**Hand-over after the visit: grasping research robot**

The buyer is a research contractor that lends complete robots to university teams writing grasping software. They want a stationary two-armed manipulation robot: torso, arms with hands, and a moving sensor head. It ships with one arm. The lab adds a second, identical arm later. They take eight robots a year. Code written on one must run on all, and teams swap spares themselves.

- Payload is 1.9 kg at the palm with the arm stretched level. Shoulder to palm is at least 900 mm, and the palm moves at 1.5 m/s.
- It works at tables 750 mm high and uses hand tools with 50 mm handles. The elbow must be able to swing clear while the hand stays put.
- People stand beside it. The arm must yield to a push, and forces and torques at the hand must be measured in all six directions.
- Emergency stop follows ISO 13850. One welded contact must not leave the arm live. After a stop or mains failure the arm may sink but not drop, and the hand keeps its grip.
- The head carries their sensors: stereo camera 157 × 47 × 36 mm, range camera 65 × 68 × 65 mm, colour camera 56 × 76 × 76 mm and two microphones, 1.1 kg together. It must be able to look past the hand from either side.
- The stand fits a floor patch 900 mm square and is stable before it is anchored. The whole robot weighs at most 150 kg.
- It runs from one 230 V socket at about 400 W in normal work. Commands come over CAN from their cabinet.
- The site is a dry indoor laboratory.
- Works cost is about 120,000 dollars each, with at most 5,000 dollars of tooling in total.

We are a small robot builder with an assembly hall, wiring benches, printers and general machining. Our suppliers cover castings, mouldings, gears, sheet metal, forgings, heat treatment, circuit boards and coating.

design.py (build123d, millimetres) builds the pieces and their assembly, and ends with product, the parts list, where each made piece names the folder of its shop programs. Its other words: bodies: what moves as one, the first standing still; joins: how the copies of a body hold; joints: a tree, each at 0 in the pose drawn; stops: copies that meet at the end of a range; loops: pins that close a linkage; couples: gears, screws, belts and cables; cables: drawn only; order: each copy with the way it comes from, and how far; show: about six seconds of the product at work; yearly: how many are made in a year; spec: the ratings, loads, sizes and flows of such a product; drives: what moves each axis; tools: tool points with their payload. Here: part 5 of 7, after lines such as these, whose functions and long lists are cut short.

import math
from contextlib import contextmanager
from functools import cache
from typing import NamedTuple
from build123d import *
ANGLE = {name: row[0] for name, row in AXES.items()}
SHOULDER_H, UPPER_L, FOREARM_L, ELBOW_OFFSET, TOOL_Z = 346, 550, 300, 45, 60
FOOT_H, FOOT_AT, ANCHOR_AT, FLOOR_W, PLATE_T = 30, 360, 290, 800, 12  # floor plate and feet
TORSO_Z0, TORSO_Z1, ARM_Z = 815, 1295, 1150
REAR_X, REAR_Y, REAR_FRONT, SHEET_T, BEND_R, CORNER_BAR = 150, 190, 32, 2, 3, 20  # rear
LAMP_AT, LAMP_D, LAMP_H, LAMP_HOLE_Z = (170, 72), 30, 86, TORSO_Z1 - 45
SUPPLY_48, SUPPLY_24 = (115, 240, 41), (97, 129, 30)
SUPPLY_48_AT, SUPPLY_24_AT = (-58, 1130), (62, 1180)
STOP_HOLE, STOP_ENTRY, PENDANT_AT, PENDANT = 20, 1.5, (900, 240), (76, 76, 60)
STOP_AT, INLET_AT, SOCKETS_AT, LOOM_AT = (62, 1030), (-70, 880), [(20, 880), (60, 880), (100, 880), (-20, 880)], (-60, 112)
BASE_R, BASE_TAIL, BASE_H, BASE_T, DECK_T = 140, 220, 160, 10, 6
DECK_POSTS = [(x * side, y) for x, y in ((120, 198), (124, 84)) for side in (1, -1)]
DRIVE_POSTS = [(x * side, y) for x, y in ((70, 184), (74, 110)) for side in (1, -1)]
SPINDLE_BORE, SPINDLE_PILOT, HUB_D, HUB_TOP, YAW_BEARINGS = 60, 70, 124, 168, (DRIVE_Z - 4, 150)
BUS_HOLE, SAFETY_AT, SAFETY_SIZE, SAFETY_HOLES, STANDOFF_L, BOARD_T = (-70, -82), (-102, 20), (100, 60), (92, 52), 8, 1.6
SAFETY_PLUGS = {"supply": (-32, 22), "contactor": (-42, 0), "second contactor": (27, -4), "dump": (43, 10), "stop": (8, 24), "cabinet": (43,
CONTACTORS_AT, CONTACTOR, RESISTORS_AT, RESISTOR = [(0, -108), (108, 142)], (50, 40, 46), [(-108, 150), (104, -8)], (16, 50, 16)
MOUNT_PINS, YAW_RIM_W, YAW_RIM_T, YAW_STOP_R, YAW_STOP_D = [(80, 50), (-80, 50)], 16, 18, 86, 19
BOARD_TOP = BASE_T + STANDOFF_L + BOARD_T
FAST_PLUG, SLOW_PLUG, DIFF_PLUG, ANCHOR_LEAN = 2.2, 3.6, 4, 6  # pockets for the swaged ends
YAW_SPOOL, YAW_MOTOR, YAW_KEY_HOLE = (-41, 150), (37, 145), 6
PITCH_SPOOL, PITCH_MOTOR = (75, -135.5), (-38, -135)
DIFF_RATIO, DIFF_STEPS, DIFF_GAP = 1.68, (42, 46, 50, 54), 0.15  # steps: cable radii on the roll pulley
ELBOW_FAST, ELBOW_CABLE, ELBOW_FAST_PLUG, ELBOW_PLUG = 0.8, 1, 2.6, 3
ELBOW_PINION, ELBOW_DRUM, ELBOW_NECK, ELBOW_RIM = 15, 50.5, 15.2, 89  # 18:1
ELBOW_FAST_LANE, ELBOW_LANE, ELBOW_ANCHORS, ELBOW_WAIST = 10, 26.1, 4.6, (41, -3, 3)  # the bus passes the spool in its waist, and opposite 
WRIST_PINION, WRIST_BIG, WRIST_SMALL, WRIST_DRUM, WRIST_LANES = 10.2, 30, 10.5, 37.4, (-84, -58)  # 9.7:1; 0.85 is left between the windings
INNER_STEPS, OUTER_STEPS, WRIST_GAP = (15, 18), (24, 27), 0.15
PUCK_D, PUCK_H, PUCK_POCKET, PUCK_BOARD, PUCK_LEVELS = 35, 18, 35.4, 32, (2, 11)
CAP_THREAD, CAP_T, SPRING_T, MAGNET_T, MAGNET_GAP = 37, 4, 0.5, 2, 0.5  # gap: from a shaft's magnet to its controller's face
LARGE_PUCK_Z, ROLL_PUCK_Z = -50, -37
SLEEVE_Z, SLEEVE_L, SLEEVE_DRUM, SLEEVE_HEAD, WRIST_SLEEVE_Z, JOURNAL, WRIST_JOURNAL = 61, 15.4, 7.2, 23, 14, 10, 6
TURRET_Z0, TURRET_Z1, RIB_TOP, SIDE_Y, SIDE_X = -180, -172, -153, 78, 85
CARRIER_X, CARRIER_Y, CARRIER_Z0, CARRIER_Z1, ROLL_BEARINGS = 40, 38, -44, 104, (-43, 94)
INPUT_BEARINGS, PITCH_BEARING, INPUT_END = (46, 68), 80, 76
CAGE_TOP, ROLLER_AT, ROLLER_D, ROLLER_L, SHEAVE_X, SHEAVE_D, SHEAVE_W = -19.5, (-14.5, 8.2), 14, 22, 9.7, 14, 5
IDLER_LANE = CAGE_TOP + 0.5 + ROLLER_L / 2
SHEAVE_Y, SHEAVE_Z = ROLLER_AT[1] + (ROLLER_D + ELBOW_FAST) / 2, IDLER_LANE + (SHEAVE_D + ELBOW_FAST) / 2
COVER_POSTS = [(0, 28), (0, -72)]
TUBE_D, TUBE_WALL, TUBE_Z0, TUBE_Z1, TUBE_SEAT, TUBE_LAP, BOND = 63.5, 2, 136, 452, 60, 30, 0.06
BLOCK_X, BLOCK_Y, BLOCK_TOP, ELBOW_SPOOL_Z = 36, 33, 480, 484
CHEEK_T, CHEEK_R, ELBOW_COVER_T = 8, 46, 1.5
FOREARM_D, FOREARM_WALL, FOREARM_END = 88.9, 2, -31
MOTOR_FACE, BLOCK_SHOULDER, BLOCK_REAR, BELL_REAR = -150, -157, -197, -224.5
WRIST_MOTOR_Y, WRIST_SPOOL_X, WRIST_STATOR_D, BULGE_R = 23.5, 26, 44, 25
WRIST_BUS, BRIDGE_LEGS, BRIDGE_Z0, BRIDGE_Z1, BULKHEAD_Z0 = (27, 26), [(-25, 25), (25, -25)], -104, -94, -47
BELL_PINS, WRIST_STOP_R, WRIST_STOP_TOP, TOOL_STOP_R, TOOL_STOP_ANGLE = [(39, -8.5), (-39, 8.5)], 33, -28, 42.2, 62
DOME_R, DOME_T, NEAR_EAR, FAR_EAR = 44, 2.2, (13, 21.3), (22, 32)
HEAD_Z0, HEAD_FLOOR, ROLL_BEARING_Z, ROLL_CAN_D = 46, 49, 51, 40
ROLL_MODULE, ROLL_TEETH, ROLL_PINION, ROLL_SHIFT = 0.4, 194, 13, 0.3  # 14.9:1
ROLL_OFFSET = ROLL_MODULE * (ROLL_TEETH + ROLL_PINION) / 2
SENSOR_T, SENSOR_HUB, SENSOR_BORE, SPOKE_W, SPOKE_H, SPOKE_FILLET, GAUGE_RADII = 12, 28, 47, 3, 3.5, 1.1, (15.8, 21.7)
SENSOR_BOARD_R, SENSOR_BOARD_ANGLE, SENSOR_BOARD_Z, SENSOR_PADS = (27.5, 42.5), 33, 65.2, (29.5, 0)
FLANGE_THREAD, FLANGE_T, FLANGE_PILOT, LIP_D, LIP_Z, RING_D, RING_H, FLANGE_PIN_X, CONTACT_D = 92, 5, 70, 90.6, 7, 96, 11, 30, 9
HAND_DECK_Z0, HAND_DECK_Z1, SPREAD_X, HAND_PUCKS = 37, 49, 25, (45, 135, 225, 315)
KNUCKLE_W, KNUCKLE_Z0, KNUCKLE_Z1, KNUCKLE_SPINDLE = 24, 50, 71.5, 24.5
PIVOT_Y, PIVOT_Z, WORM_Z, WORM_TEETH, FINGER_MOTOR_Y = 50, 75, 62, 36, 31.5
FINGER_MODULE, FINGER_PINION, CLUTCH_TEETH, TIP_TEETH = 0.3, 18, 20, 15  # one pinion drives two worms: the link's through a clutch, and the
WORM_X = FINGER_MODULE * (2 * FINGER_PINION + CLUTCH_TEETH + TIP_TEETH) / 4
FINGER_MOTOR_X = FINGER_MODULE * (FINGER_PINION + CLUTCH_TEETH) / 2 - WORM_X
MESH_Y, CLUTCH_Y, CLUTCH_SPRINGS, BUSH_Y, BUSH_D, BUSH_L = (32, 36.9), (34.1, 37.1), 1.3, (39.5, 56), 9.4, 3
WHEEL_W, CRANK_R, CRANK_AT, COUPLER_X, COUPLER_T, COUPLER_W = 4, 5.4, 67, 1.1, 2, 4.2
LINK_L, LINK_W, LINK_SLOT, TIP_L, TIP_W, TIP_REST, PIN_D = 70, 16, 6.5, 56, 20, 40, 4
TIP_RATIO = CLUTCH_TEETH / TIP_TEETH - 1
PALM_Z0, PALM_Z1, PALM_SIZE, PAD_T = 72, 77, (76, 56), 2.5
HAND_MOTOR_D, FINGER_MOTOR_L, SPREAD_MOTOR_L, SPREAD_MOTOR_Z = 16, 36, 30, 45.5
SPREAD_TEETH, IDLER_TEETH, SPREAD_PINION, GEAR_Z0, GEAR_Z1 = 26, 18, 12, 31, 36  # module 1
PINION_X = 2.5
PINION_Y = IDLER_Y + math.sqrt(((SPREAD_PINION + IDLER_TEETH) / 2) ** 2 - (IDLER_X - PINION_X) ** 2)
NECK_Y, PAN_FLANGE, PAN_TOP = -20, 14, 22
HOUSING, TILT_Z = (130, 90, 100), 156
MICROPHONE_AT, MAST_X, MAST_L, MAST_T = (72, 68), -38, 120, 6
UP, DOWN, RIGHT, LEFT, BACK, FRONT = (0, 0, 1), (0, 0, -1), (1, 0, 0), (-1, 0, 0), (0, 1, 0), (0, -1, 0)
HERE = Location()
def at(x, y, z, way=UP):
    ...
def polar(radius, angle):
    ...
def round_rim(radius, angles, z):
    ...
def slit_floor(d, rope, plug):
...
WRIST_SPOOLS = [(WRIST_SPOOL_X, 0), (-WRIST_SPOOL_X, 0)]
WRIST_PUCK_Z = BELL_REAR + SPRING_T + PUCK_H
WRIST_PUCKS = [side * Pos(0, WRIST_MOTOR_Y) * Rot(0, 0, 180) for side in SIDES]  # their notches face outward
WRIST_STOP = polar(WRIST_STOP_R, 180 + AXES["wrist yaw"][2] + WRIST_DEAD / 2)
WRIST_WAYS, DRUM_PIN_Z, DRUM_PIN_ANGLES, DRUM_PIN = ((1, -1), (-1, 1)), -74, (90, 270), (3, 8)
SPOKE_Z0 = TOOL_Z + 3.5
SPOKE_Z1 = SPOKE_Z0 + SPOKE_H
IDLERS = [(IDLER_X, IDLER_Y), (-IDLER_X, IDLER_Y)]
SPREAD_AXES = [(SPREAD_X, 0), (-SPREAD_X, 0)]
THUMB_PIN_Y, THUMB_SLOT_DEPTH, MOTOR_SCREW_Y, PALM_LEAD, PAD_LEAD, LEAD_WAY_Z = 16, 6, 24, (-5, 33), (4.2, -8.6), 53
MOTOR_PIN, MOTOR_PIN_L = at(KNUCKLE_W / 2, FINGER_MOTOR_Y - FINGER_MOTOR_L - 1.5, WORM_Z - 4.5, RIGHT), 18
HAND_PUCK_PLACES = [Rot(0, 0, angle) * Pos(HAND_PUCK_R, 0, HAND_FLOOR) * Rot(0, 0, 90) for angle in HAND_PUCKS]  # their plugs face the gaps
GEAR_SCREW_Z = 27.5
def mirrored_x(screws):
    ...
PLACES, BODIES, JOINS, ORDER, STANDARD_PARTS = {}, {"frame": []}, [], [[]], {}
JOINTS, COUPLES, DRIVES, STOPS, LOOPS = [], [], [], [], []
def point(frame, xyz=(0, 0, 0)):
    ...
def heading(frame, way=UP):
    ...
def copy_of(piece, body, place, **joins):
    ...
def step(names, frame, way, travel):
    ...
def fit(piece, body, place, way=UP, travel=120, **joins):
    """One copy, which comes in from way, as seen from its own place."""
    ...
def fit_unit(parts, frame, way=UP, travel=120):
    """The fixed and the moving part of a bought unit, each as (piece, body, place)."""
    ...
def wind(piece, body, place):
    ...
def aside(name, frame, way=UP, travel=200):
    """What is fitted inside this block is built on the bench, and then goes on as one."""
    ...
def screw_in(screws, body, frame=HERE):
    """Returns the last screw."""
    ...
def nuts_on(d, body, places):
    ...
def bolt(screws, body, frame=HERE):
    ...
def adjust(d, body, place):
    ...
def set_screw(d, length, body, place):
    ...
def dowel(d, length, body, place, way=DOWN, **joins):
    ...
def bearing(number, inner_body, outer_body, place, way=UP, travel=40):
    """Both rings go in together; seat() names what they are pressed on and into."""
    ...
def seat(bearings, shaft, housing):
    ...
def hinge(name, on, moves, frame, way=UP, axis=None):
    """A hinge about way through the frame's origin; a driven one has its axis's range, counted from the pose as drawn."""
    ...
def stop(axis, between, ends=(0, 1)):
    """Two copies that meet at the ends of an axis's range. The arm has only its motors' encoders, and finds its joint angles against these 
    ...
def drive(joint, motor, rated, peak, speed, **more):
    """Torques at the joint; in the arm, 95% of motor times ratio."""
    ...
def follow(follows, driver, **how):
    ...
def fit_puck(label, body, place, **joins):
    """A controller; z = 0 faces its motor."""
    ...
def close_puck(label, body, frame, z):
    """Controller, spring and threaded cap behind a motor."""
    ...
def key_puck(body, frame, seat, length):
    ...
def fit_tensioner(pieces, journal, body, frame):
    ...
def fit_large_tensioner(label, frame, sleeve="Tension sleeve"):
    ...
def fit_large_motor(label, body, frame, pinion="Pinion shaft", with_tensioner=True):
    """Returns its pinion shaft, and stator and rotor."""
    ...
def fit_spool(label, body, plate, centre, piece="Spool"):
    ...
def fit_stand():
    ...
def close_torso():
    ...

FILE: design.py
def fit_arm_base():
    base = fit("Base plate", "frame", MOUNT)
    for x, y in MOUNT_PINS:
        dowel(8, 20, "frame", MOUNT * Pos(x, y, BASE_T - 20), press=base)
    spindle = fit("Yaw spindle", "frame", MOUNT)
    screw_in(SPINDLE_SCREWS, "frame", MOUNT)
    fit("Bus grommet", "frame", MOUNT * GROMMET, UP, 20, press=spindle)
    for piece, points in (("Deck post", DECK_POSTS), ("Drive post", DRIVE_POSTS)):
        step([copy_of(piece, "frame", MOUNT * Pos(x, y, BASE_T)) for x, y in points], MOUNT, UP, 160)
    screw_in(POST_FOOT_SCREWS, "frame", MOUNT)
    step([copy_of("Spacer sleeve", "frame", MOUNT * Pos(x, y, BASE_T)) for x, y in SAFETY_POINTS], MOUNT, UP, 160)
    fit("Safety board", "frame", MOUNT * SAFETY, UP, 160)
    screw_in(SAFETY_SCREWS, "frame", MOUNT)
    for place in CONTACTORS:
        fit("Contactor", "frame", MOUNT * place, UP, 160)
        screw_in(CONTACTOR_SCREWS, "frame", MOUNT * place)
    for piece, centre in zip(("Dump resistor", "Brake resistor"), RESISTORS_AT):
        fit(piece, "frame", MOUNT * Pos(*centre, BASE_T), UP, 160)
        screw_in(RESISTOR_SCREWS, "frame", MOUNT * Pos(*centre, BASE_T))
    plate = MOUNT * DRIVE_PLATE
    with aside("yaw drive", MOUNT):
        tongue = fit("Drive plate", "frame", plate)
        pinion, motor = fit_large_motor("yaw", "frame", plate * YAW_DRIVE)
        screw_in(MOTOR_SCREWS, "frame", plate * YAW_DRIVE)
    screw_in(DRIVE_SCREWS, "frame", MOUNT)
    with aside("yaw hub", MOUNT):
        hub = fit("Yaw hub", "turret", YAW)
        pair = [bearing("6816", "frame", "turret", YAW * Pos(0, 0, z), way) for z, way in zip(YAW_BEARINGS, (DOWN, UP))]
        pulley = fit("Yaw pulley", "turret", YAW)
        screw_in(YAW_PULLEY_SCREWS, "turret", YAW)
        adjust(YAW_ADJUSTER.d, "turret", YAW * YAW_ADJUSTER.screw)
        stop("base yaw", [fit("Yaw stop ring", "turret", YAW * YAW_STOP_SCREW.places[0], UP, 15, press=bolt(YAW_STOP_SCREW, "turret", YAW)), tongue])
    seat(pair, spindle, hub)
    fit("Yaw retainer", "frame", MOUNT, UP, 30)
    screw_in(RETAINER_SCREWS, "frame", MOUNT)
    spool = fit_spool("yaw", "frame", plate, YAW_SPOOL, "Yaw spool")
    hinge("base yaw", "frame", "turret", YAW * Pos(0, 0, YAW_BEARINGS[1]), axis="base yaw")
    follow("yaw spool", "base yaw", between=[spool, pulley], belt=wind("Yaw cable", "frame", plate))
    follow("yaw rotor", "yaw spool", between=[pinion, spool], belt=wind("Yaw motor cable", "frame", plate))
    drive("base yaw", motor, 68, 84, 120)
    fit("Base deck", "frame", MOUNT)
    screw_in(DECK_SCREWS, "frame", MOUNT)
    fit("Base wall", "frame", MOUNT, FRONT, 400)
    with aside("base end", MOUNT, BACK, 40):
        fit("Base end panel", "frame", MOUNT)
        fit("Panel socket", "frame", MOUNT * Pos(CAN_SOCKET_AT[0], BASE_TAIL, CAN_SOCKET_AT[1]) * ALONG_Y, UP, 40)
        bolt(CAN_SOCKET_SCREWS, "frame", MOUNT)
    for screws in WALL_SCREWS + END_SCREWS:
        screw_in(screws, "frame", MOUNT)
    fit("Turret", "turret", TURRET)
    screw_in(TURRET_SCREWS, "turret", YAW)
    step([copy_of("Bus clip", "turret", TURRET * place) for place in CLIPS], TURRET, UP, 20)
    screw_in(CLIP_SCREWS, "turret", TURRET)

def fit_carrier():
    """Returns the trunnions, the input pulleys and the tube's socket."""
    carrier = fit("Carrier", "carrier", CARRIER)
    rear = bearing("6711", "upper arm", "carrier", UPPER * Pos(0, 0, ROLL_BEARINGS[0]), DOWN)
    with aside("arm root", UPPER, DOWN, 220):
        shaft = fit("Roll shaft", "upper arm", UPPER)
        _, motor = fit_large_motor("elbow", "upper arm", ELBOW_DRIVE, "Elbow pinion shaft", with_tensioner=False)
        screw_in(ELBOW_MOTOR_SCREWS, "upper arm", ELBOW_DRIVE)
        with aside("idlers", UPPER):
            cage = fit("Idler cage", "upper arm", UPPER)
            for x, y in ROLLERS:
                pin = fit("Roller pin", "upper arm", UPPER * Pos(x, y, IDLER_LANE + ROLLER_L / 2 - ROLLER_PIN[1]), UP, 30, press=cage)
                fit("Cable roller", "upper arm", UPPER * Pos(x, y, IDLER_LANE), UP, 30, press=pin)
            for pin in SHEAVE_PINS:
                sheave = fit("Cable sheave", "upper arm", UPPER * Pos(SHEAVE_X, math.copysign(SHEAVE_Y, pin.position.Y), SHEAVE_Z) * ALONG_Y, FRONT, 15)
                dowel(*SHEAVE_PIN, "upper arm", UPPER * pin * Pos(0, 0, -SHEAVE_PIN[1] - 0.5), UP, press=[cage, sheave])
            fit("Arm bus splitter", "upper arm", UPPER, UP, 20, glue=cage)
        screw_in(CAGE_SCREWS, "upper arm", UPPER)
        fit_large_tensioner("elbow", ELBOW_DRIVE, "Elbow tension sleeve")  # its head would not pass between the rollers
    drive("elbow", motor, 29, 36, 180)
    front = bearing("6711", "upper arm", "carrier", UPPER * Pos(0, 0, ROLL_BEARINGS[1]), UP, 60)
    seat([rear, front], shaft, carrier)
    collar = fit("Carrier collar", "carrier", CARRIER)
    screw_in(COLLAR_SCREWS, "carrier", CARRIER)
    socket = fit("Tube socket", "upper arm", UPPER)
    screw_in(SOCKET_RING_SCREWS, "upper arm", UPPER)
    stop("arm roll", [fit("Roll stop ring", "upper arm", UPPER * ROLL_STOP_SCREW.places[0], UP, 15, press=screw_in(ROLL_STOP_SCREW, "upper arm", UPPER)), collar])
    trunnions, inputs = [], []
    for label, side, piece, on_step in zip(("pitch", "roll"), SIDES, ("Input pulley", "Second input pulley"), DIFF_ADJUSTERS):
        frame, body = CARRIER * side * ALONG_Y, f"{label} input"
        fit("Carrier hatch", "carrier", CARRIER * side, RIGHT, 30)
        screw_in(HATCH_SCREWS, "carrier", CARRIER * side)
        trunnions.append(fit("Trunnion", "carrier", frame, UP, 30))
        screw_in(TRUNNION_SCREWS, "carrier", frame)
        with aside(body, frame, UP, 60):
            inputs.append(fit(piece, body, frame))
            for adjuster in (INPUT_ADJUSTER, on_step):
                adjust(adjuster.d, body, frame * adjuster.screw)
            pair = [bearing("6806", "carrier", body, frame * Pos(0, 0, z), way) for z, way in zip(INPUT_BEARINGS, (DOWN, UP))]
        seat(pair, trunnions[-1], inputs[-1])
        fit("Trunnion spacer", "carrier", frame, UP, 30)
        hinge(body, "carrier", body, frame * Pos(0, 0, INPUT_BEARINGS[1]))
        follow(body, "arm roll", ratio=1 / DIFF_RATIO, cable=True)
    return trunnions, inputs, socket


def fit_shoulder_side(label, side):
    """A side plate with its motor and spool; returns what the cables are wound on, the motor, and the pitch bearing."""
    frame = TURRET * side
    plate = frame * SIDE_PLATE
    with aside(f"{label} side", frame, BACK, 120):
        name = fit("Side plate", "turret", plate)
        rings = bearing("6806", "carrier", "turret", frame * ALONG_Y * Pos(0, 0, PITCH_BEARING), DOWN)
        step([copy_of("Short post", "turret", frame * at(x, SIDE_Y + PLATE_T, z, BACK)) for x, z in COVER_POSTS], frame, BACK, 20)
        screw_in(COVER_POST_SCREWS, "turret", frame)
        pinion, motor = fit_large_motor(label, "turret", plate * Pos(*PITCH_MOTOR, -PLATE_T))
        screw_in(MOTOR_SCREWS, "turret", plate * Pos(*PITCH_MOTOR, -PLATE_T))
        spool = fit_spool(label, "turret", plate, PITCH_SPOOL)
    seat([rings], None, name)
    return pinion, spool, motor, rings, name


def fit_shoulder():
    with aside("differential", TURRET):
        trunnions, inputs, socket = fit_carrier()
        first, second = (fit_shoulder_side(label, side) for label, side in zip(("pitch", "roll"), SIDES))
    for side, (*_, plate) in zip(SIDES, (first, second)):
        for place, tight_in in zip(SIDE_PINS, ([plate, "Turret-1"], "Turret-1")):  # the second stands in the plate's slot
            dowel(5, 24, "turret", TURRET * side * place * Pos(0, 0, -24), UP, press=tight_in)
        screw_in(SIDE_SCREWS, "turret", TURRET * side)
    hinge("shoulder pitch", "turret", "carrier", TURRET, BACK, "shoulder pitch")
    hinge("arm roll", "carrier", "upper arm", UPPER, UP, "arm roll")
    for label, side, (pinion, spool, motor, rings, _), trunnion, pulley, driver in zip(("pitch", "roll"), SIDES, (first, second), trunnions, inputs, ("shoulder pitch", "roll input")):
        plate = TURRET * side * SIDE_PLATE
        seat([rings], trunnion, None)
        follow(f"{label} spool", driver, between=[spool, pulley], belt=wind("Shoulder cable", "turret", plate))
        follow(f"{label} rotor", f"{label} spool", between=[pinion, spool], belt=wind("Motor cable", "turret", plate))
    # The torques are those of both motors together.
    drive("shoulder pitch", first[2], 91, 113, 120, **{"with": "arm roll"})
    drive("arm roll", second[2], 54, 67, 150, **{"with": "shoulder pitch"})
    return socket


def fit_covers():
    for k, side in enumerate(SIDES):
        frame = TURRET * side
        with aside(f"hood {k + 1}", frame, RIGHT, 700):
            fit("Shoulder hood", "turret", frame)
            fit("Bumper", "turret", frame * BUMPER, UP, 25)
            nuts_on(6, "turret", [frame * BUMPER * at(0, 0, -8, DOWN)])
        screw_in(HOOD_SCREWS, "turret", frame)
    for side in SIDES:
        fit("Shoulder cheek", "turret", TURRET * side, BACK)
        fit("Cheek panel", "turret", TURRET * side, BACK, 20)
        screw_in(PANEL_SCREWS, "turret", TURRET * side)


def fit_wrist_motors():
    """Returns for each motor its pinion, and stator and rotor."""
    housing, motors, rears = fit("Wrist motor block", "forearm", FOREARM), [], []
    for label, side in zip(("inner", "outer"), SIDES):
        frame, body = FOREARM * side * Pos(0, WRIST_MOTOR_Y, MOTOR_FACE), f"{label} rotor"
        stator = fit("Wrist stator", "forearm", frame, DOWN, 50, glue=housing)
        with aside(body, frame, DOWN, 90):
            shaft = fit("Wrist pinion shaft", body, frame)
            front = bearing("688", body, "forearm", frame * Pos(0, 0, -7), DOWN, 60)
            rotor = fit("Wrist rotor", body, frame, DOWN, 60, glue=shaft)
            rears.append(bearing("688", body, "forearm", frame * Pos(0, 0, BLOCK_REAR - MOTOR_FACE - 5), DOWN))
            fit("Encoder magnet", body, frame * Pos(0, 0, WRIST_PUCK_Z + MAGNET_GAP - MOTOR_FACE), DOWN, 10, glue=shaft)
        seat([front], shaft, housing)
        seat(rears[-1:], shaft, None)
        fit_tensioner(("Wrist tension sleeve", "Wrist tension worm"), WRIST_JOURNAL, body, frame * Pos(0, 0, WRIST_SLEEVE_Z))
        hinge(body, "forearm", body, frame)
        motors.append((shaft, [stator, rotor]))
    for (x, y), tight_in in zip(BELL_PINS, ([housing, "Wrist bell-1"], housing)):  # the second stands in the bell's slot
        dowel(3, 10, "forearm", FOREARM * Pos(x, y, BLOCK_REAR - 5), press=tight_in)
    bell = fit("Wrist bell", "forearm", FOREARM, DOWN, 30)
    seat(rears, None, bell)
    fit("Forearm bus splitter", "forearm", FOREARM, DOWN, 30, glue=bell)
    for label, frame in zip(("inner", "outer"), WRIST_PUCKS):
        place = FOREARM * frame * Pos(0, 0, WRIST_PUCK_Z) * Rot(180, 0, 0)
        fit_puck(label, "forearm", place)
        key_puck("forearm", FOREARM * frame, WRIST_PUCK_Z, 4)
        fit("Wave washer", "forearm", place * Pos(0, 0, PUCK_H), UP, 20)
    return motors


def fit_wrist_differential():
    """Returns the two drums and the pitch pins."""
    shaft = fit("Wrist shaft", "wrist hub", WRIST)
    cross = fit("Wrist cross", "wrist hub", WRIST, UP, 40, press=shaft)
    pins = [dowel(8, length, "wrist hub", WRIST * at(0, side * 5, 0, (0, side, 0)), UP, press=cross) for side, length in ((1, 16), (-1, 24))]
    upper = bearing("6702", "wrist hub", "inner pulley", WRIST * Pos(0, 0, -19), DOWN, 110)
    inner = fit("Wrist inner pulley", "inner pulley", WRIST, DOWN)
    seat([upper, bearing("6702", "wrist hub", "inner pulley", WRIST * Pos(0, 0, -90), DOWN)], shaft, inner)
    upper = bearing("6705", "inner pulley", "outer pulley", WRIST * Pos(0, 0, -28), DOWN, 100)
    outer = fit("Wrist outer pulley", "outer pulley", WRIST, DOWN)
    adjust(OUTER_ADJUSTER.d, "outer pulley", WRIST * OUTER_ADJUSTER.screw)
    seat([upper, bearing("6705", "inner pulley", "outer pulley", WRIST * Pos(0, 0, -70), DOWN, 60)], inner, outer)
    with aside("bulkhead", FOREARM, DOWN, 100):
        bulkhead = fit("Wrist bulkhead", "forearm", FOREARM)
        seat([bearing("6808", "outer pulley", "forearm", FOREARM * Pos(0, 0, FOREARM_END - 7))], outer, bulkhead)
        stop("wrist yaw", [dowel(3, 10, "forearm", FOREARM * Pos(*WRIST_STOP, WRIST_STOP_TOP - 10), UP, press=bulkhead), cross])
    drum = fit("Wrist drum", "inner pulley", WRIST, DOWN, 60)
    for place in round_rim(WRIST_DRUM / 2 - 0.2 - DRUM_PIN[1], DRUM_PIN_ANGLES, DRUM_PIN_Z):
        dowel(*DRUM_PIN, "inner pulley", WRIST * place, UP, press=[drum, inner])
    adjust(DRUM_ADJUSTER.d, "inner pulley", WRIST * DRUM_ADJUSTER.screw)
    with aside("bridge", FOREARM, DOWN, 30):
        bridge = fit("Wrist bridge", "forearm", FOREARM)
        seat([bearing("6802", "wrist hub", "forearm", FOREARM * Pos(0, 0, BRIDGE_Z0), DOWN, 60)], shaft, bridge)
    fit("Lock nut", "wrist hub", WRIST * Pos(0, 0, BRIDGE_Z0), DOWN, 60)
    fit("Bus hub", "wrist hub", FOREARM * BUS_HUB, DOWN, 60, glue=shaft)
    fit("Bus cup", "forearm", FOREARM, DOWN, 60)
    screw_in(CUP_SCREWS, "forearm", FOREARM)
    return (drum, outer), pins


def fit_forearm():
    """Returns the elbow's pulleys and the wrist's pitch pins."""
    motors = fit_wrist_motors()
    with aside("yoke", FOREARM, DOWN, 40):
        fit("Elbow yoke", "forearm", ELBOW)
        fit("Forearm cap", "forearm", FOREARM, UP, 30)
        screw_in(YOKE_SCREWS, "forearm", FOREARM)
        pulleys, pairs = [], []
        for side in YOKE_SIDES:
            pulleys.append(fit("Elbow pulley", "forearm", ELBOW * side, UP, 30))
            screw_in(ELBOW_PULLEY_SCREWS, "forearm", ELBOW * side)
            adjust(ELBOW_ADJUSTER.d, "forearm", ELBOW * side * ELBOW_ADJUSTER.screw)
            pairs.append(bearing("6802", "upper arm", "forearm", ELBOW * side * Pos(0, 0, BLOCK_Y - 7)))
        axle = fit("Elbow axle", "upper arm", ELBOW * ALONG_Y)
        for pair, pulley in zip(pairs, pulleys):
            seat([pair], axle, pulley)
    screw_in(TIE_SCREWS, "forearm", FOREARM)
    spools = []
    for label, (x, y) in zip(("inner", "outer"), WRIST_SPOOLS):
        frame, body = FOREARM * Pos(x, y, 0), f"{label} spool"
        with aside(body, frame, UP, 120):  # both bearings are pressed on at the bench; their outer rings, greased, slide into block and bulkhead
            spools.append(fit("Wrist spool", body, frame))
            pair = [bearing("694", body, "forearm", frame * Pos(0, 0, z), way) for z, way in ((MOTOR_FACE - 4, DOWN), (BULKHEAD_Z0, UP))]
        seat(pair, spools[-1], None)
        hinge(body, "forearm", body, frame * Pos(0, 0, MOTOR_FACE))
    with aside("wrist differential", FOREARM, UP, 140):
        drums, pins = fit_wrist_differential()
    screw_in(BRIDGE_SCREWS, "forearm", FOREARM)
    hinge("wrist yaw", "forearm", "wrist hub", WRIST * Pos(0, 0, BRIDGE_Z0), UP, "wrist yaw")
    hinge("inner pulley", "wrist hub", "inner pulley", WRIST * Pos(0, 0, -50))
    hinge("outer pulley", "inner pulley", "outer pulley", WRIST * Pos(0, 0, -50))
    follow("inner pulley", "wrist pitch", ratio=1, cable=True)
    follow("outer pulley", "wrist pitch", ratio=-2, cable=True)
    for label, side, spool, drum, z, driver, (pinion, _) in zip(("inner", "outer"), SIDES, spools, drums, WRIST_LANES, ("inner pulley", "wrist yaw"), motors):
        follow(f"{label} spool", driver, between=[spool, drum], belt=wind("Wrist cable", "forearm", FOREARM * side * Pos(0, 0, z)))
        follow(f"{label} rotor", f"{label} spool", between=[pinion, spool], belt=wind("Wrist motor cable", "forearm", FOREARM * side))
    # The torques are those of both motors together.
    drive("wrist yaw", motors[1][1], 5.5, 11, 240, **{"with": "wrist pitch"})
    drive("wrist pitch", motors[0][1], 5.5, 11, 240, **{"with": "wrist yaw"})
    fit("Forearm tube", "forearm", FOREARM, UP, 190)
    for screws in FOREARM_SCREWS:
        screw_in(screws, "forearm", FOREARM)
    for side in SIDES:
        fit("Forearm lid", "forearm", FOREARM * side, BACK, 20)
        screw_in(LID_SCREWS, "forearm", FOREARM * side)
    return pulleys, pins


def fit_elbow(socket):
    """Tube, elbow and forearm go onto the shoulder as one; returns the wrist's pitch pins."""
    sides = (("Elbow cheek left", 1, lambda screws: screws), ("Elbow cheek right", -1, mirrored))
    with aside("outer arm", UPPER, UP, 60):
        with aside("forearm", UPPER):
            pulleys, pins = fit_forearm()
        for piece, side, flip in sides:
            cheek = fit(piece, "upper arm", UPPER, (0, side, 0), 100)
            screw_in(flip(ELBOW_AXLE_SCREW), "upper arm", UPPER)
            if side > 0:
                pin = dowel(8, 80, "upper arm", UPPER * elbow_stop() * Pos(0, 0, -40), UP, press=[cheek, "Elbow cheek right-1"])
                stop("elbow", [fit("Elbow stop sleeve", "upper arm", UPPER * elbow_stop(), DOWN, 80, press=pin), "Elbow yoke-1"], (0,))
                with aside("elbow spool", UPPER):  # both bearings are pressed on at the bench; their outer rings, greased, slide into the cheeks
                    spool = fit("Elbow spool", "elbow spool", UPPER * Pos(0, 0, ELBOW_SPOOL_Z) * ALONG_Y)
                    seat([bearing("688", "elbow spool", "upper arm", UPPER * at(0, end * BLOCK_Y, ELBOW_SPOOL_Z, (0, end, 0))) for end in (1, -1)], spool, None)
                ORDER[-1][-1] = {"put": ["@elbow spool"], "path": [[5.5 * v for v in heading(UPPER, FRONT)], [80 * v for v in heading(UPPER, DOWN)]]}
                with aside("upper tube", UPPER, DOWN, 60):
                    elbow_block = fit("Elbow block", "upper arm", UPPER)
                    tube = fit("Upper tube", "upper arm", UPPER, DOWN, 50, glue=[elbow_block, socket])
            screw_in(flip(CHEEK_SCREWS), "upper arm", UPPER)
            fit("Elbow cover", "upper arm", UPPER * Pos(0, 0 if side > 0 else -2 * CHEEK_Y - ELBOW_COVER_T, 0), (0, side, 0), 20)
            screw_in(flip(ELBOW_COVER_SCREWS), "upper arm", UPPER)
    for place in TUBE_PINS:
        dowel(PIN_D, 6, "upper arm", UPPER * place * Pos(0, 0, -6.1), UP, press=[tube, socket if place.position.Z < TUBE_Z0 + TUBE_LAP else elbow_block])
    hinge("elbow", "upper arm", "forearm", ELBOW, BACK, "elbow")
    hinge("elbow spool", "upper arm", "elbow spool", UPPER * Pos(0, 0, ELBOW_SPOOL_Z), BACK)
    bands = [wind("Elbow cable", "upper arm", UPPER * Pos(0, side * ELBOW_LANE, 0) * UPRIGHT) for side in (1, -1)]
    for pulley, band in zip(pulleys, bands):
        follow("elbow spool", "elbow", between=[spool, pulley], belt=band)
    follow("elbow rotor", "elbow spool", ratio=(ELBOW_DRUM + ELBOW_FAST) / (ELBOW_PINION + ELBOW_FAST), cable=True)
    return pins


def fit_wrist_head(pins):
    fit("Wrist dome", "wrist hub", WRIST, UP, 70)
    screw_in(DOME_SCREWS, "wrist hub", WRIST)
    for piece, side, faces_, steps, lane, pin in zip(("Wrist near ear", "Wrist far ear"), (1, -1), (NEAR_EAR, FAR_EAR), (INNER_STEPS, OUTER_STEPS), EAR_LANES, pins):
        with aside(piece.lower(), WRIST_HEAD, (0, side, 0), 50):
            ear = fit(piece, "wrist head", WRIST_HEAD)
            adjust(4, "wrist head", WRIST_HEAD * ear_place(steps, lane, EAR_THREAD[1] - 2))
            seat([bearing("688", "wrist hub", "wrist head", WRIST_HEAD * at(0, side * (faces_[0] + 1.5), 0, (0, side, 0)), DOWN)], pin, ear)
    head = fit("Wrist head", "wrist head", WRIST_HEAD, UP, 30)
    for screws in (NEAR_EAR_SCREWS, FAR_EAR_SCREWS):
        screw_in(screws, "wrist head", WRIST_HEAD)
    stop("wrist roll", [dowel(2, 6, "wrist head", WRIST_HEAD * Pos(*polar(TOOL_STOP_R, TOOL_STOP_ANGLE), TOOL_Z + 1.6 - 6), UP, press=head), "Force sensor-1"])
    slip_ring, slip_rotor = fit_unit([("Wrist bus splitter", "wrist head", WRIST_HEAD), ("Slip ring rotor", "hand", TOOL)], WRIST_HEAD, UP, 20)
    JOINS.append([slip_ring, head, "glue"])
    frame = WRIST_HEAD * ROLL_MOTOR
    spin = Rot(0, 0, meshed(ANGLE["wrist roll"], ROLL_TEETH, (0, 0), ROLL_PINION, (0, ROLL_OFFSET)))
    with aside("wrist roll motor", frame, DOWN, 90):
        can = fit("Roll motor can", "wrist head", frame)
        stator = fit("Roll stator", "wrist head", frame, DOWN, 60, glue=can)
        with aside("wrist roll rotor", frame, DOWN, 80):
            shaft = fit("Roll pinion shaft", "wrist roll rotor", frame * spin)
            front = bearing("684", "wrist roll rotor", "wrist head", frame * Pos(0, 0, -4), DOWN)
            rotor = fit("Roll rotor", "wrist roll rotor", frame, DOWN, 40, glue=shaft)
            rear = bearing("684", "wrist roll rotor", "wrist head", frame * Pos(0, 0, -33), DOWN)
            fit("Encoder magnet", "wrist roll rotor", frame * Pos(0, 0, ROLL_PUCK_Z + MAGNET_GAP), DOWN, 10, glue=shaft)
        seat([front], shaft, can)
        seat([rear], shaft, fit("Roll motor bell", "wrist head", frame, DOWN, 40))
        close_puck("wrist roll", "wrist head", frame, ROLL_PUCK_Z)
        key_puck("wrist head", frame, ROLL_PUCK_Z, 3)
    screw_in(ROLL_MOTOR_SCREWS, "wrist head", WRIST_HEAD)
    fit("Roll shim", "wrist head", WRIST_HEAD, UP, 20)
    with aside("tool plate", TOOL, UP, 30):
        plate = fit("Tool plate", "hand", TOOL)
        seat([bearing("6808", "wrist head", "hand", TOOL * Pos(0, 0, ROLL_BEARING_Z))], head, plate)
    fit("Roll retainer", "wrist head", WRIST_HEAD, UP, 20)
    screw_in(ROLL_RETAINER_SCREWS, "wrist head", WRIST_HEAD)
    hinge("wrist pitch", "wrist hub", "wrist head", WRIST, BACK, "wrist pitch")
    hinge("wrist roll", "wrist head", "hand", TOOL * Pos(0, 0, ROLL_BEARING_Z), UP, "wrist roll")
    hinge("wrist roll rotor", "wrist head", "wrist roll rotor", frame)
    follow("wrist roll rotor", "wrist roll", ratio=-ROLL_TEETH / ROLL_PINION, between=[shaft, plate])
    drive("wrist roll", [stator, rotor], 0.85, 2.4, 240)
    with aside("force sensor", TOOL, UP, 20):
        sensor = fit("Force sensor", "hand", TOOL)
        # A gauge at each root of a spoke, where it bends most and in opposite senses, makes a half bridge; those on the tops and flanks give all six axes.
        on_spoke = [place for r in GAUGE_RADII for place in (Pos(0, r, SPOKE_Z1), Pos(SPOKE_W / 2, r, SPOKE_Z0 + SPOKE_H / 2) * Rot(0, 90, 0))]
        step([copy_of("Strain gauge", "hand", TOOL * Rot(0, 0, 45 + 90 * k) * place, glue=sensor) for k in range(4) for place in on_spoke], TOOL, UP, 15)
        fit("Sensor board", "hand", TOOL * Pos(0, 0, SENSOR_BOARD_Z), UP, 15, glue=sensor)
        fit("Slip ring sleeve", "hand", TOOL, DOWN, 15, press=[sensor, slip_rotor])
    screw_in(SENSOR_SCREWS, "hand", TOOL)
    with aside("hand flange", HAND, UP, 20):
        flange = fit("Hand flange", "hand", HAND)
        dowel(3, 6, "hand", HAND * Pos(FLANGE_PIN_X, 0, 0), UP, press=flange)
        fit("Hand socket", "hand", HAND, UP, 10, glue=flange)
    screw_in(HAND_SCREWS, "hand", HAND)


def fit_spread_gears():
    phases = [0]
    train = [(SPREAD_TEETH, SPREAD_AXES[0]), (IDLER_TEETH, IDLERS[0]), (IDLER_TEETH, IDLERS[1]), (SPREAD_TEETH, SPREAD_AXES[1])]
    for (teeth, centre), (other_teeth, other_centre) in zip(train, train[1:]):
        phases.append(meshed(phases[-1], teeth, centre, other_teeth, other_centre))
    phases[3] = 180 + (phases[3] - 180) % (360 / SPREAD_TEETH)  # its set screw faces outward
    gears, idlers = [], []
    for k, phase in enumerate((phases[0], phases[3])):
        place = HAND * Pos(*SPREAD_AXES[k]) * Rot(0, 0, phase)
        gears.append(fit("Spread gear", f"knuckle {k + 1}", place, DOWN, 25))
        set_screw(3, 4, f"knuckle {k + 1}", place * round_rim(9, (0,), GEAR_SCREW_Z)[0])
    phase = meshed(phases[1], IDLER_TEETH, IDLERS[0], SPREAD_PINION, (PINION_X, PINION_Y))
    place = HAND * Pos(PINION_X, PINION_Y) * Rot(0, 0, 90 + (phase - 90) % (360 / SPREAD_PINION))
    motor = fit_unit([("Spread motor", "hand", HAND * SPREAD_MOTOR), ("Spread motor shaft", "spread rotor", place * Pos(0, 0, SPREAD_MOTOR_Z) * Rot(180, 0, 0))], HAND, UP, 60)
    screw_in(SPREAD_MOTOR_SCREWS, "hand", HAND)
    pinion = fit("Spread pinion", "spread rotor", place, DOWN, 25)
    set_screw(2, 3, "spread rotor", place * round_rim(4, (0,), GEAR_SCREW_Z)[0])
    for k, centre in enumerate(IDLERS):
        idlers.append(fit("Spread idler", f"idler {k + 1}", HAND * Pos(*centre) * Rot(0, 0, phases[k + 1]), DOWN, 25))
        fit("Shoulder screw", "hand", HAND * at(*centre, HAND_DECK_Z0, DOWN), UP, 25)
        hinge(f"idler {k + 1}", "hand", f"idler {k + 1}", HAND * Pos(*centre, GEAR_Z1))
    hinge("spread", "hand", "knuckle 1", HAND * Pos(*SPREAD_AXES[0], HAND_DECK_Z1), DOWN, "spread")
    hinge("second spread", "hand", "knuckle 2", HAND * Pos(*SPREAD_AXES[1], HAND_DECK_Z1), UP, "spread")
    hinge("spread rotor", "hand", "spread rotor", HAND * SPREAD_MOTOR, DOWN)
    follow("idler 1", "spread", ratio=SPREAD_TEETH / IDLER_TEETH, between=[idlers[0], gears[0]])
    follow("idler 2", "idler 1", ratio=-1, between=idlers[::-1])
    follow("second spread", "idler 2", ratio=-IDLER_TEETH / SPREAD_TEETH, between=[gears[1], idlers[1]])
    follow("spread rotor", "idler 1", ratio=-IDLER_TEETH / SPREAD_PINION, between=[pinion, idlers[0]])
    drive("spread", motor, 0.2, 0.6, 360)


KNUCKLE_BODIES = ("knuckle 1", "knuckle 2", "hand")  # the third finger does not spread

DRILL = HAND * Pos(0, 0, PALM_Z1 + PAD_T) * Rot(0, 0, 180)


def fit_worm_shaft(piece, body, carrier, knuckle, axis):
    """A worm with its shaft, bushes and thrust bearing, which go into the knuckle from the front; returns the gear that drives it, and the worm."""
    with aside(body, axis, UP, 40):
        gear = shaft = fit(piece, body, axis)
        if piece == "Clutch shaft":
            fit("Clutch springs", body, axis * Pos(0, 0, CLUTCH_Y[1]), DOWN, 12)
            gear = fit("Clutch gear", body, axis, DOWN, 12)
        fit("Worm bush", carrier, axis * Pos(0, 0, BUSH_Y[0]), UP, 25, press=knuckle)
        thrust = axis * Pos(0, 0, BUSH_Y[0] + BUSH_L)
        fit_unit([("Thrust bearing seat", carrier, thrust), ("Thrust bearing ring", body, thrust)], axis, UP, 25)
        worm = fit("Worm", body, axis * Pos(0, 0, PIVOT_Y), UP, 25, press=shaft)
        fit("Worm bush", carrier, axis * Pos(0, 0, BUSH_Y[1]), UP, 25, press=knuckle)
    hinge(body, carrier, body, axis * Pos(0, 0, PIVOT_Y))
    return gear, worm


def fit_knuckle(n, frame, carrier, deck):
    """Returns the knuckle and its two worms."""
    rotor, axis = f"finger rotor {n}", frame * Pos(FINGER_MOTOR_X, 0, WORM_Z) * ALONG_Y
    face = axis * Pos(0, 0, FINGER_MOTOR_Y)
    with aside(f"knuckle {n}", HAND, UP, 50):
        knuckle = fit("Knuckle", carrier, frame, **({"press": deck} if carrier == "hand" else {}))
        if carrier == "hand":
            dowel(3, 10, carrier, frame * Pos(0, THUMB_PIN_Y, KNUCKLE_Z0 + 3.5 - 10), press=knuckle)
        else:  # the upper bearing is pressed on at the bench; its outer ring, greased, slides into the deck
            seat([bearing("6800", carrier, "hand", frame * Pos(0, 0, HAND_DECK_Z1 - 5), DOWN)], knuckle, None)
        with aside(f"finger motor {n}", axis, DOWN, 90):
            motor = fit_unit([("Finger motor", carrier, face), ("Finger motor shaft", rotor, face)], axis)
            pinion = fit("Finger pinion", rotor, axis, UP, 15, glue=motor[1])
        dowel(3, MOTOR_PIN_L, carrier, frame * MOTOR_PIN * Pos(0, 0, -(KNUCKLE_W + MOTOR_PIN_L) / 2), press=knuckle)
        set_screw(3, 4, carrier, frame * at(FINGER_MOTOR_X, MOTOR_SCREW_Y, KNUCKLE_Z0, DOWN))
        (clutch, link_worm), (gear, tip_worm) = (
            fit_worm_shaft(piece, body, carrier, knuckle, frame * Pos(x, 0, WORM_Z) * ALONG_Y * Rot(0, 0, meshed(0, FINGER_PINION, (FINGER_MOTOR_X, 0), teeth, (x, 0))))
            for piece, body, x, teeth in (("Clutch shaft", f"worm {n}", -WORM_X, CLUTCH_TEETH), ("Tip shaft", f"tip worm {n}", WORM_X, TIP_TEETH)))
    hinge(rotor, carrier, rotor, face)
    follow(rotor, f"worm {n}", ratio=-CLUTCH_TEETH / FINGER_PINION, between=[pinion, clutch])  # with the clutch made up, as it is until the link meets something
    follow(f"tip worm {n}", rotor, ratio=-FINGER_PINION / TIP_TEETH, between=[gear, pinion])
    drive(f"finger {n}", motor, 1.1, 2, 140, brake=True)
    return knuckle, link_worm, tip_worm


def fit_finger(n, frame, carrier, knuckle, link_worm, tip_worm):
    link_body, tip_body, wheel_body, coupler_body = (f"{name} {n}" for name in ("link", "tip", "tip wheel", "coupler"))
    link_at, crank = frame * TO_LINK, CRANK_AT + TIP_RATIO * ANGLE["finger"]
    tip_at, across = link_at * TO_TIP, link_at * ALONG_X
    crank_at = across * Pos(*polar(CRANK_R, crank), COUPLER_X)
    with aside(f"finger {n}", frame, (0, 1, 0.4), 110):
        link = fit("Finger link", link_body, link_at)
        wheel = fit("Worm wheel", link_body, across * Pos(0, 0, -WORM_X) * Rot(0, 0, 180), DOWN, 20)
        dowel(2, 8, link_body, across * Pos(-CRANK_R, 0, -WORM_X - WHEEL_W / 2 + 0.1), press=[link, wheel])
        with aside(f"fingertip {n}", link_at, UP, 30):
            tip = fit("Fingertip", tip_body, tip_at)
            fit("Tip pad", tip_body, tip_at, UP, 10, glue=tip)
            dowel(2, 6, tip_body, crank_at * Pos(LINK_L, 0, COUPLER_T - 6), UP, press=tip)
            fit("Tip coupler", coupler_body, crank_at, UP, 5)
        dowel(PIN_D, LINK_W, link_body, link_at * at(-LINK_W / 2, LINK_L, 0, RIGHT), press=link)
        with aside(wheel_body, across, UP, 20):
            tip_wheel = fit("Worm wheel", wheel_body, across * Pos(0, 0, WORM_X) * Rot(0, 0, crank))
            dowel(2, 6, wheel_body, crank_at * Pos(0, 0, 0.1), press=tip_wheel)
        fit("Link pad", link_body, link_at, (0, -1, 1), 10, glue=link)
    dowel(PIN_D, KNUCKLE_W, carrier, frame * at(-KNUCKLE_W / 2, PIVOT_Y, PIVOT_Z, RIGHT), DOWN if n == 2 else UP, press=knuckle)
    hinge(f"finger {n}", carrier, link_body, link_at, RIGHT, "finger")
    hinge(wheel_body, carrier, wheel_body, link_at, RIGHT)
    hinge(coupler_body, wheel_body, coupler_body, crank_at)
    hinge(f"fingertip {n}", link_body, tip_body, tip_at, RIGHT)
    LOOPS.append({"between": [coupler_body, tip_body], "at": point(crank_at, (LINK_L, 0, 0)), "axis": heading(crank_at)})
    # Worms and clutch thread are right-handed: the clutch gear screws onto its springs as the finger opens, and off them as it closes.
    follow(f"worm {n}", f"finger {n}", ratio=-WORM_TEETH, between=[link_worm, wheel], unit=True)
    follow(wheel_body, f"tip worm {n}", ratio=-1 / WORM_TEETH, between=[tip_wheel, tip_worm], unit=True)


def fit_hand():
    """The deck is built up with its fingers, and all leads are threaded and plugged in before the body closes it."""
    with aside("hand", HAND, UP, 20):
        deck = fit("Hand deck", "hand", HAND)
        lower = [bearing("6800", f"knuckle {k + 1}", "hand", HAND * Pos(*axis, HAND_DECK_Z0), DOWN) for k, axis in enumerate(SPREAD_AXES)]
        knuckles = [fit_knuckle(k + 1, HAND * place, carrier, deck) for k, (place, carrier) in enumerate(zip(KNUCKLES, KNUCKLE_BODIES))]
        for rings, (knuckle, *_) in zip(lower, knuckles):  # a tube under the inner ring is the anvil
            seat([rings], knuckle, deck)
        fit_spread_gears()
        palm = fit("Palm", "hand", HAND, UP, 50)
        screw_in(PALM_SCREWS, "hand", HAND)
        fit("Palm pad", "hand", HAND, UP, 20, glue=palm)
        fit_unit([(piece, "drill", DRILL) for piece in ("Drill", "Drill battery", "Drill chuck", "Drill bit")], HAND, UP, 40)
        for k, (place, carrier) in enumerate(zip(KNUCKLES, KNUCKLE_BODIES)):
            fit_finger(k + 1, HAND * place, carrier, *knuckles[k])
        with aside("hand body", HAND, DOWN, 40):
            body = fit("Hand body", "hand", HAND)
            fit("Hand plug", "hand", HAND, UP, 50, glue=body)
            fit("Hand ring", "hand", HAND, UP, 60)
            for k, place in enumerate(HAND_PUCK_PLACES):
                fit_puck(f"hand {k + 1}", "hand", HAND * place, glue=body)
        screw_in(HAND_DECK_SCREWS, "hand", HAND)
    JOINTS.append({"name": "drill", "type": "slide", "on": "hand", "moves": "drill", "at": point(DRILL), "axis": heading(HAND), "range": [0, 150], "loose": True,
                   "after": {f"finger {k}": -ANGLE["finger"] for k in (1, 2, 3)}})


def fit_neck():
    drive("neck pan", fit_unit([("Neck pan drive", "frame", NECK), ("Neck pan output", "neck base", NECK_PAN)], NECK), 6, 9, 60, brake=True)
    screw_in(PAN_SCREWS, "frame", NECK)
    fit("Neck housing", "neck base", NECK_PAN)
    screw_in(HOUSING_SCREWS, "neck base", NECK_PAN)
    drive("neck tilt", fit_unit([("Neck tilt drive", "neck base", NECK_PAN), ("Neck tilt output", "neck link", NECK_LINK)], NECK), 12, 18, 60, brake=True)
    screw_in(TILT_SCREWS, "neck base", NECK_PAN)
    fit("Neck web", "neck link", NECK_LINK, FRONT)
    screw_in(WEB_FOOT_SCREWS, "neck link", NECK_LINK)
    with aside("head pan", NECK_LINK, BACK):
        fit("Neck block", "neck link", NECK_LINK)
        drive("head pan", fit_unit([("Head pan drive", "neck link", NECK_LINK * NECK_TOP), ("Head pan output", "head yoke", HEAD_YAW)], NECK_LINK), 3, 4.5, 120, brake=True)
        screw_in(HEAD_PAN_SCREWS, "neck link", NECK_LINK)
    screw_in(WEB_TOP_SCREWS, "neck link", NECK_LINK)
    for piece, way, flip in (("Neck strut left", RIGHT, lambda screws: screws), ("Neck strut right", LEFT, mirrored_x)):
        fit(piece, "neck link", NECK_LINK, way, 60)
        for screws in (STRUT_FOOT_SCREWS, STRUT_TOP_SCREWS):
            screw_in(flip(screws), "neck link", NECK_LINK)
    drive("head tilt", fit_unit([("Head tilt drive", "head yoke", HEAD_YAW), ("Head tilt output", "head", HEAD)], HEAD_YAW), 4, 6, 120, brake=True)
    screw_in(HEAD_TILT_SCREWS, "head yoke", HEAD_YAW)
    with aside("head", HEAD):
        fit("Head platform", "head", HEAD)
        step([copy_of(f"Head bracket {side}", "head", HEAD) for side in ("left", "right")], HEAD, DOWN, 20)
        screw_in(PLATFORM_SCREWS, "head", HEAD)
        for piece, screws, way in (("Range camera", RANGE_SCREWS, DOWN), ("Stereo camera", STEREO_SCREWS, UP), ("Colour camera", COLOUR_SCREWS, UP), ("Camera hub", CAMERA_HUB_SCREWS, UP), ("Cable mast", MAST_SCREWS, UP)):
            fit(piece, "head", HEAD, way, 150)
            screw_in(screws, "head", HEAD)
        step([copy_of("Microphone", "head", HEAD * Pos(side * MICROPHONE_AT[0], MICROPHONE_AT[1], DECK_Z) * Rot(0, 0, 90 - 90 * side)) for side in (1, -1)], HEAD, UP, 90)
        screw_in(MICROPHONE_SCREWS, "head", HEAD)
    screw_in(BRACKET_SCREWS, "head", HEAD)
    hinge("neck pan", "frame", "neck base", NECK, UP, "neck pan")
    hinge("neck tilt", "neck base", "neck link", NECK_LINK, RIGHT, "neck tilt")
    hinge("head pan", "neck link", "head yoke", HEAD_YAW, UP, "head pan")
    hinge("head tilt", "head yoke", "head", HEAD, RIGHT, "head tilt")


fit_stand()
with aside("arm", MOUNT, UP, 100):
    fit_arm_base()
    socket = fit_shoulder()
    fit_covers()
    fit_wrist_head(fit_elbow(socket))
    fit_hand()
screw_in(MOUNT_SCREWS, "frame", MOUNT)
for from_the_rear in ORDER[0][-2:]:  # the washers and the screws
    way, travel = from_the_rear.pop("from"), from_the_rear.pop("travel")
    from_the_rear["path"] = [[round(travel * v, 2) for v in way], [25, 0, 0], [0, 400, 0]]
close_torso()
fit_neck()


# ================================================================ cables
# Rails
#   230 V mains, 10 A fuse and switch in the inlet -> both supplies, with earth; the torso's floor and the rear cover have an earth wire each.
#   48 V, 21 A from the motor supply -> safety board (15 A fuse) -> two contactors in series -> four branches of the bus, each behind an 8 A fuse: base yaw,
#   each shoulder motor, and the arm. The bus is 48 V and return, 0.5 mm2 in PTFE, and a CAN pair, in one jacket 4.2 across.
#   The short spurs from its splitters are flat four-core leads, drawn round. From the forearm's splitter to the wrist head its four cores are drawn:
#   they run in a braided sleeve, and in the clock spring they are bonded side by side into a band. A slip ring takes the bus through the wrist roll.
#   Every lead to a controller or a splitter ends in a keyed, latched plug. Where it passes a hole, its crimped contacts are threaded first and then clicked into the plug.
#   Above 54 V the safety board's chopper bleeds the braking energy into the dump resistor.
#   24 V, 4.5 A from the head supply -> lamps; -> head loom -> camera hub, which gives the cameras 12 V; -> the stop station's terminals
#   -> two relays on the safety board, and back -> the four neck actuators.
# Drives and sensors
#   Stop button and pendant are in series. Each contactor's coil has its own pair of contacts in both: the first's on its 48 V side, the second's on its return,
#   behind one 1 A fuse, which a short between the pairs blows. When the coils' current drops, also for want of mains, each contactor opens
#   the supply, the first lays the brake resistor across the bus (32 A at most), and the motors brake the arm. To start, the first pulls in, the safety board charges
#   the bus through 22 ohm, and only then the second closes. It reads both pairs, both mirror contacts and the neck's 24 V behind each relay, and will not start with
#   a contact welded. The two relays, in series and one on each pair beside the contactor's coil, switch the neck's 24 V,
#   which goes from the lower pan drive to the lower tilt drive and to the head loom.
#   Base yaw, both shoulder motors, elbow (6 A peak), both wrist motors (3 A), wrist roll (1.5 A): one controller each on the bus,
#   three phase wires to the stator; its logic board reads the magnet on the rotor. The arm has no brakes.
#   Three fingers and spread (1.5 A): one controller each in the hand; one lead carries the phases, one the Hall signals, one a pad's I2C.
#   Force sensor: each spoke's two half bridges go in one lead to the sensor board, which is a node of its own on the bus, and terminates it.
#   Control cabinet: camera data and neck commands come to the second rear socket, CAN to the third; it goes on from the first to the arm's base.
CABLES, RUBBER, WIRE_ROPE = [], "black rubber", "steel"


def leg(body, frame, *points):
    return [(body, Vector(point(frame, p))) for p in points]


def route(d, *legs, bend=0):
    """Straight runs between corners, which are rounded to three diameters, or to bend where there is room."""
    path = [stop for part in legs for stop in part]
    runs = [b[1] - a[1] for a, b in zip(path, path[1:])]
    ways = [run.normalized() for run in runs]
    slopes = [0, *(math.tan(math.radians(u.get_angle(v)) / 2) for u, v in zip(ways, ways[1:])), 0]
    through = [(*path[0], ways[0])]
    for k, (body, corner) in enumerate(path[1:-1], 1):
        room = min(runs[j].length / (slopes[j] + slopes[j + 1] + 1e-9) for j in (k - 1, k))
        radius, u, v = min(max(bend, 3.2 * d), 0.97 * room), ways[k - 1], ways[k]
        reach = radius * slopes[k]
        if reach < 0.1 * d:
            through.append((body, corner, (u + v).normalized()))
        else:
            crown = corner + (v - u).normalized() * (math.hypot(radius, reach) - radius)
            through += [(body, corner - u * reach, u), *([(body, crown, (u + v).normalized())] if slopes[k] > 0.3 else []), (body, corner + v * reach, v)]
    return [*through, (*path[-1], ways[-1])]


def cable(d, finish, *legs, bend=0):
    lay(d, finish, route(d, *legs, bend=bend))


def service_loop(before, frame, turns, after):
    """A cable that coils between two routes. turns: (radius, angle, z) about the frame's z; its first half is drawn with the first route's body, the rest with the second's."""
    spots = [before[-1][1], *(Vector(point(frame, (*polar(radius, angle), z))) for radius, angle, z in turns), after[0][1]]
    ways = [((b - a).normalized() * (c - b).length + (c - b).normalized() * (b - a).length).normalized() for a, b, c in zip(spots, spots[1:], spots[2:])]
    bodies = [(before[-1] if k < len(turns) / 2 else after[0])[0] for k in range(len(turns))]
    return [*before, *zip(bodies, spots[1:], ways), *after]


def spiral(*corners_):
    """Stops about 30 degrees apart, through corners of (radius, angle, z)."""
    counts = [round(abs(last[1] - first[1]) / 30) for first, last in zip(corners_, corners_[1:])]
    return [corners_[0], *(tuple(a + (b - a) * (k + 1) / count for a, b in zip(*ends)) for *ends, count in zip(corners_, corners_[1:], counts) for k in range(count))]


def lay(d, finish, through):
    CABLES.append({"d": d, "finish": finish, "through": [[body, [round(v, 2) for v in spot], [round(v, 4) for v in way]] for body, spot, way in through]})


def wrap(body, frame, radius, z, first, last, shift=0):
    """Points of a wire rope that lies on a drum about the frame's z, from one angle, where it is shift higher, to another."""
    count, sense = math.ceil(abs(last - first) / 30), math.copysign(1, last - first)
    stops = [(first + (last - first) * k / count, z + shift * (1 - k / count)) for k in range(count + 1)]
    return [(body, Vector(point(frame, (*polar(radius + 0.05, a), h))), Vector(heading(frame, (*polar(sense, a + 90), 0)))) for a, h in stops]


def anchored(body, frame, radius, z, first, last, shift, rope, plug_d):
    """The same from an anchor at the first angle: along its slit, and then on the drum."""
    floor, arc, sweep = slit_floor(2 * radius - rope, rope, plug_d)
    way, lane = math.copysign(1, last - first), floor + rope / 2 + 0.05
    slit = frame * Rot(0, 0, first + way * ANCHOR_LEAN)
    along = (-lane * math.tan(math.radians(ANCHOR_LEAN)), polar(radius - rope / 2 - arc, sweep)[1])
    in_slit = [(body, Vector(point(slit, (lane, way * y, z + shift))), Vector(heading(slit, (0, way, 0)))) for y in along]
    return in_slit + wrap(body, frame, radius, z, first + way * (ANCHOR_LEAN + sweep), last, shift)


def adjusted(body, frame, adjuster, z, last):
    """The same from an adjuster's rear end: through it, up its slit, and on the drum as far as the last angle, at the height z."""
    (_, arc, sweep), way, slit = adjuster.run_out, adjuster.way, frame * adjuster.slit
    along = (-adjuster.rear_end, polar(adjuster.drum / 2 - arc, sweep)[1])
    in_slit = [(body, Vector(point(slit, (adjuster.chord + 0.05, way * y, 0))), Vector(heading(slit, (0, way, 0)))) for y in along]
    return in_slit + wrap(body, frame, (adjuster.drum + adjuster.rope) / 2, z, adjuster.leaves, last, adjuster.z - z)


def backward(through):
    return [(body, spot, -way) for body, spot, way in through[::-1]]


def plug(name):
    return tuple(point(SAFETY, (*SAFETY_PLUGS[name], 0))[:2])


def torso_cables():
    inlet, face = (INLET_AT[0], REAR_Y - 28), REAR_Y - 26
    motor_row, head_row = (centre[1] - size[1] / 2 + 16 for centre, size in ((SUPPLY_48_AT, SUPPLY_48), (SUPPLY_24_AT, SUPPLY_24)))
    fixed = lambda *points: leg("frame", HERE, *points)
    cable(7, "grey plastic", fixed((*inlet, 892), (inlet[0], 125, 892), (-104, 125, 960), (-104, 158, 990), (-104, 158, motor_row)))
    cable(6, "grey plastic", fixed((-88, 158, motor_row), (-88, 158, 985), (26, face, 985), (26, face, head_row)))
    cable(2.5, "green plastic", fixed((*inlet, 866), (inlet[0], 140, 866)), leg("frame", EARTH, (0, 40, 2.8), (0, 16, 2.8)))
    cable(2.5, "green plastic", fixed((inlet[0] - 6, inlet[1], 874), (inlet[0] - 6, 140, 874), (-100, 140, 890)), leg("frame", COVER_EARTH, (0, 40, 2.8), (0, 16, 2.8)))
    into_base = lambda x, y, z, end: leg("frame", MOUNT, (BUS_HOLE[0] + x, 40, -34 - y), *((BUS_HOLE[0] + x, BUS_HOLE[1] + y, h) for h in (-34 - y, z)), (*end, z), (*end, BOARD_TOP))
    cable(6, "orange plastic", fixed((-20, 158, motor_row), (-20, 158, 1005), (16, 130, 1005), (14, 10, 1005)), into_base(-1, -6, 60, plug("supply")))
    at_stop = lambda angle, y: [(STOP_AT[0] + polar(4.3, angle)[0], depth, STOP_AT[1] + polar(4.3, angle)[1]) for depth in (REAR_Y + STOP_ENTRY, y)]
    cable(5, "yellow plastic", fixed(*at_stop(180, 80), (10, 40, 1040)), into_base(6.5, 4, 70, plug("stop")))  # both stop pairs, and the neck's 24 V to its relays and back
    (x, z), lying = SOCKETS_AT[3], FOOT_H + PLATE_T + 3.1
    cable(4, "yellow plastic", fixed(*at_stop(270, 148), (x, 140, z + 40), (x, 140, z), (x, REAR_Y - 14, z)))
    end, y = PENDANT_AT[0] - PENDANT[0] / 2, PENDANT_AT[1]
    cable(6, RUBBER, fixed((x, REAR_Y + 13, z), (x, y, z), (x, y, lying), (FLOOR_W / 2 + 20, y, lying), (FLOOR_W / 2 + 110, y, 3.1), (end - 90, y, 3.1), (end - 30, y, 20), (end, y, 20)), bend=60)
    rear = [(x, REAR_Y - 14, z) for x, z in SOCKETS_AT]
    cable(4, RUBBER, fixed(rear[2], *((x, 152, z) for x, z in (SOCKETS_AT[2], (SOCKETS_AT[2][0], 850), (SOCKETS_AT[0][0], 850), SOCKETS_AT[0])), rear[0]))
    for side, x, drop in ((1, 100, 30), (-1, 46, 44)):
        lamp = side * LAMP_AT[0]
        cable(3, RUBBER, fixed((x, face, head_row), (x, face, head_row - drop), (x, LAMP_AT[1], head_row - drop), (side * 125, LAMP_AT[1], 1190), (side * 125, LAMP_AT[1], LAMP_HOLE_Z), (lamp, LAMP_AT[1], LAMP_HOLE_Z), (lamp, LAMP_AT[1], TORSO_Z1 - PLATE_T - 2)))
    under_neck = lambda x, y, z: leg("frame", NECK, (x, y, z), (x, y, -84))
    cable(5, RUBBER, fixed(*at_stop(90, face), (STOP_AT[0], face, head_row)))
    cable(5, RUBBER, fixed(*at_stop(0, 60)), under_neck(24, 18, -150))
    cable(5, RUBBER, under_neck(-33, 0, -110)[::-1], leg("frame", NECK, (0, 0, -110), (0, 0, 0)), leg("neck base", NECK_PAN, (0, 0, 40), (0, 0, PAN_TOP + HOUSING[2])))
    x, z = SOCKETS_AT[1]
    cable(4, RUBBER, fixed((x + 8, REAR_Y - 5, z), (x + 22, REAR_Y - 5, z), (x + 22, REAR_Y - 5, z + 60), (x + 22, face, z + 100), (x + 22, face, head_row)))
    cable(4, RUBBER, fixed((x - 8, REAR_Y - 5, z), (x - 22, REAR_Y - 5, z), (x - 22, REAR_Y - 5, z + 50), (x + 30, 70, 1000)), under_neck(30, -8, -170))
    # The arm's CAN lead and the cabinet's two hang beside the column.
    x, z = CAN_SOCKET_AT
    cable(4, RUBBER, leg("frame", MOUNT, (x, BASE_TAIL - 14, z), (x, 160, z), (-56, 90, z), (*plug("cabinet"), z), (*plug("cabinet"), BOARD_TOP)))
    socket = leg("frame", MOUNT, (x, BASE_TAIL + 13, z), (x, BASE_TAIL + 90, z))
    cable(5, "#5a1a14 plastic", socket, fixed((-100, -130, 700), (-125, -20, 640), (-130, 120, 700), (-60, 300, 880), (rear[0][0], 260, 880), (rear[0][0], REAR_Y + 13, 880)), bend=50)
    for x, out, y, low in ((rear[1][0], 330, 90, -215), (rear[2][0], 380, 150, -180)):
        cable(6, RUBBER, fixed((x, REAR_Y + 13, 880), (x, out, 880), (-215, out - 80, 900), (-235, y, 820), (low, y, 420), (low, y, 120), (low, 330, FOOT_H + PLATE_T + 3)), bend=60)
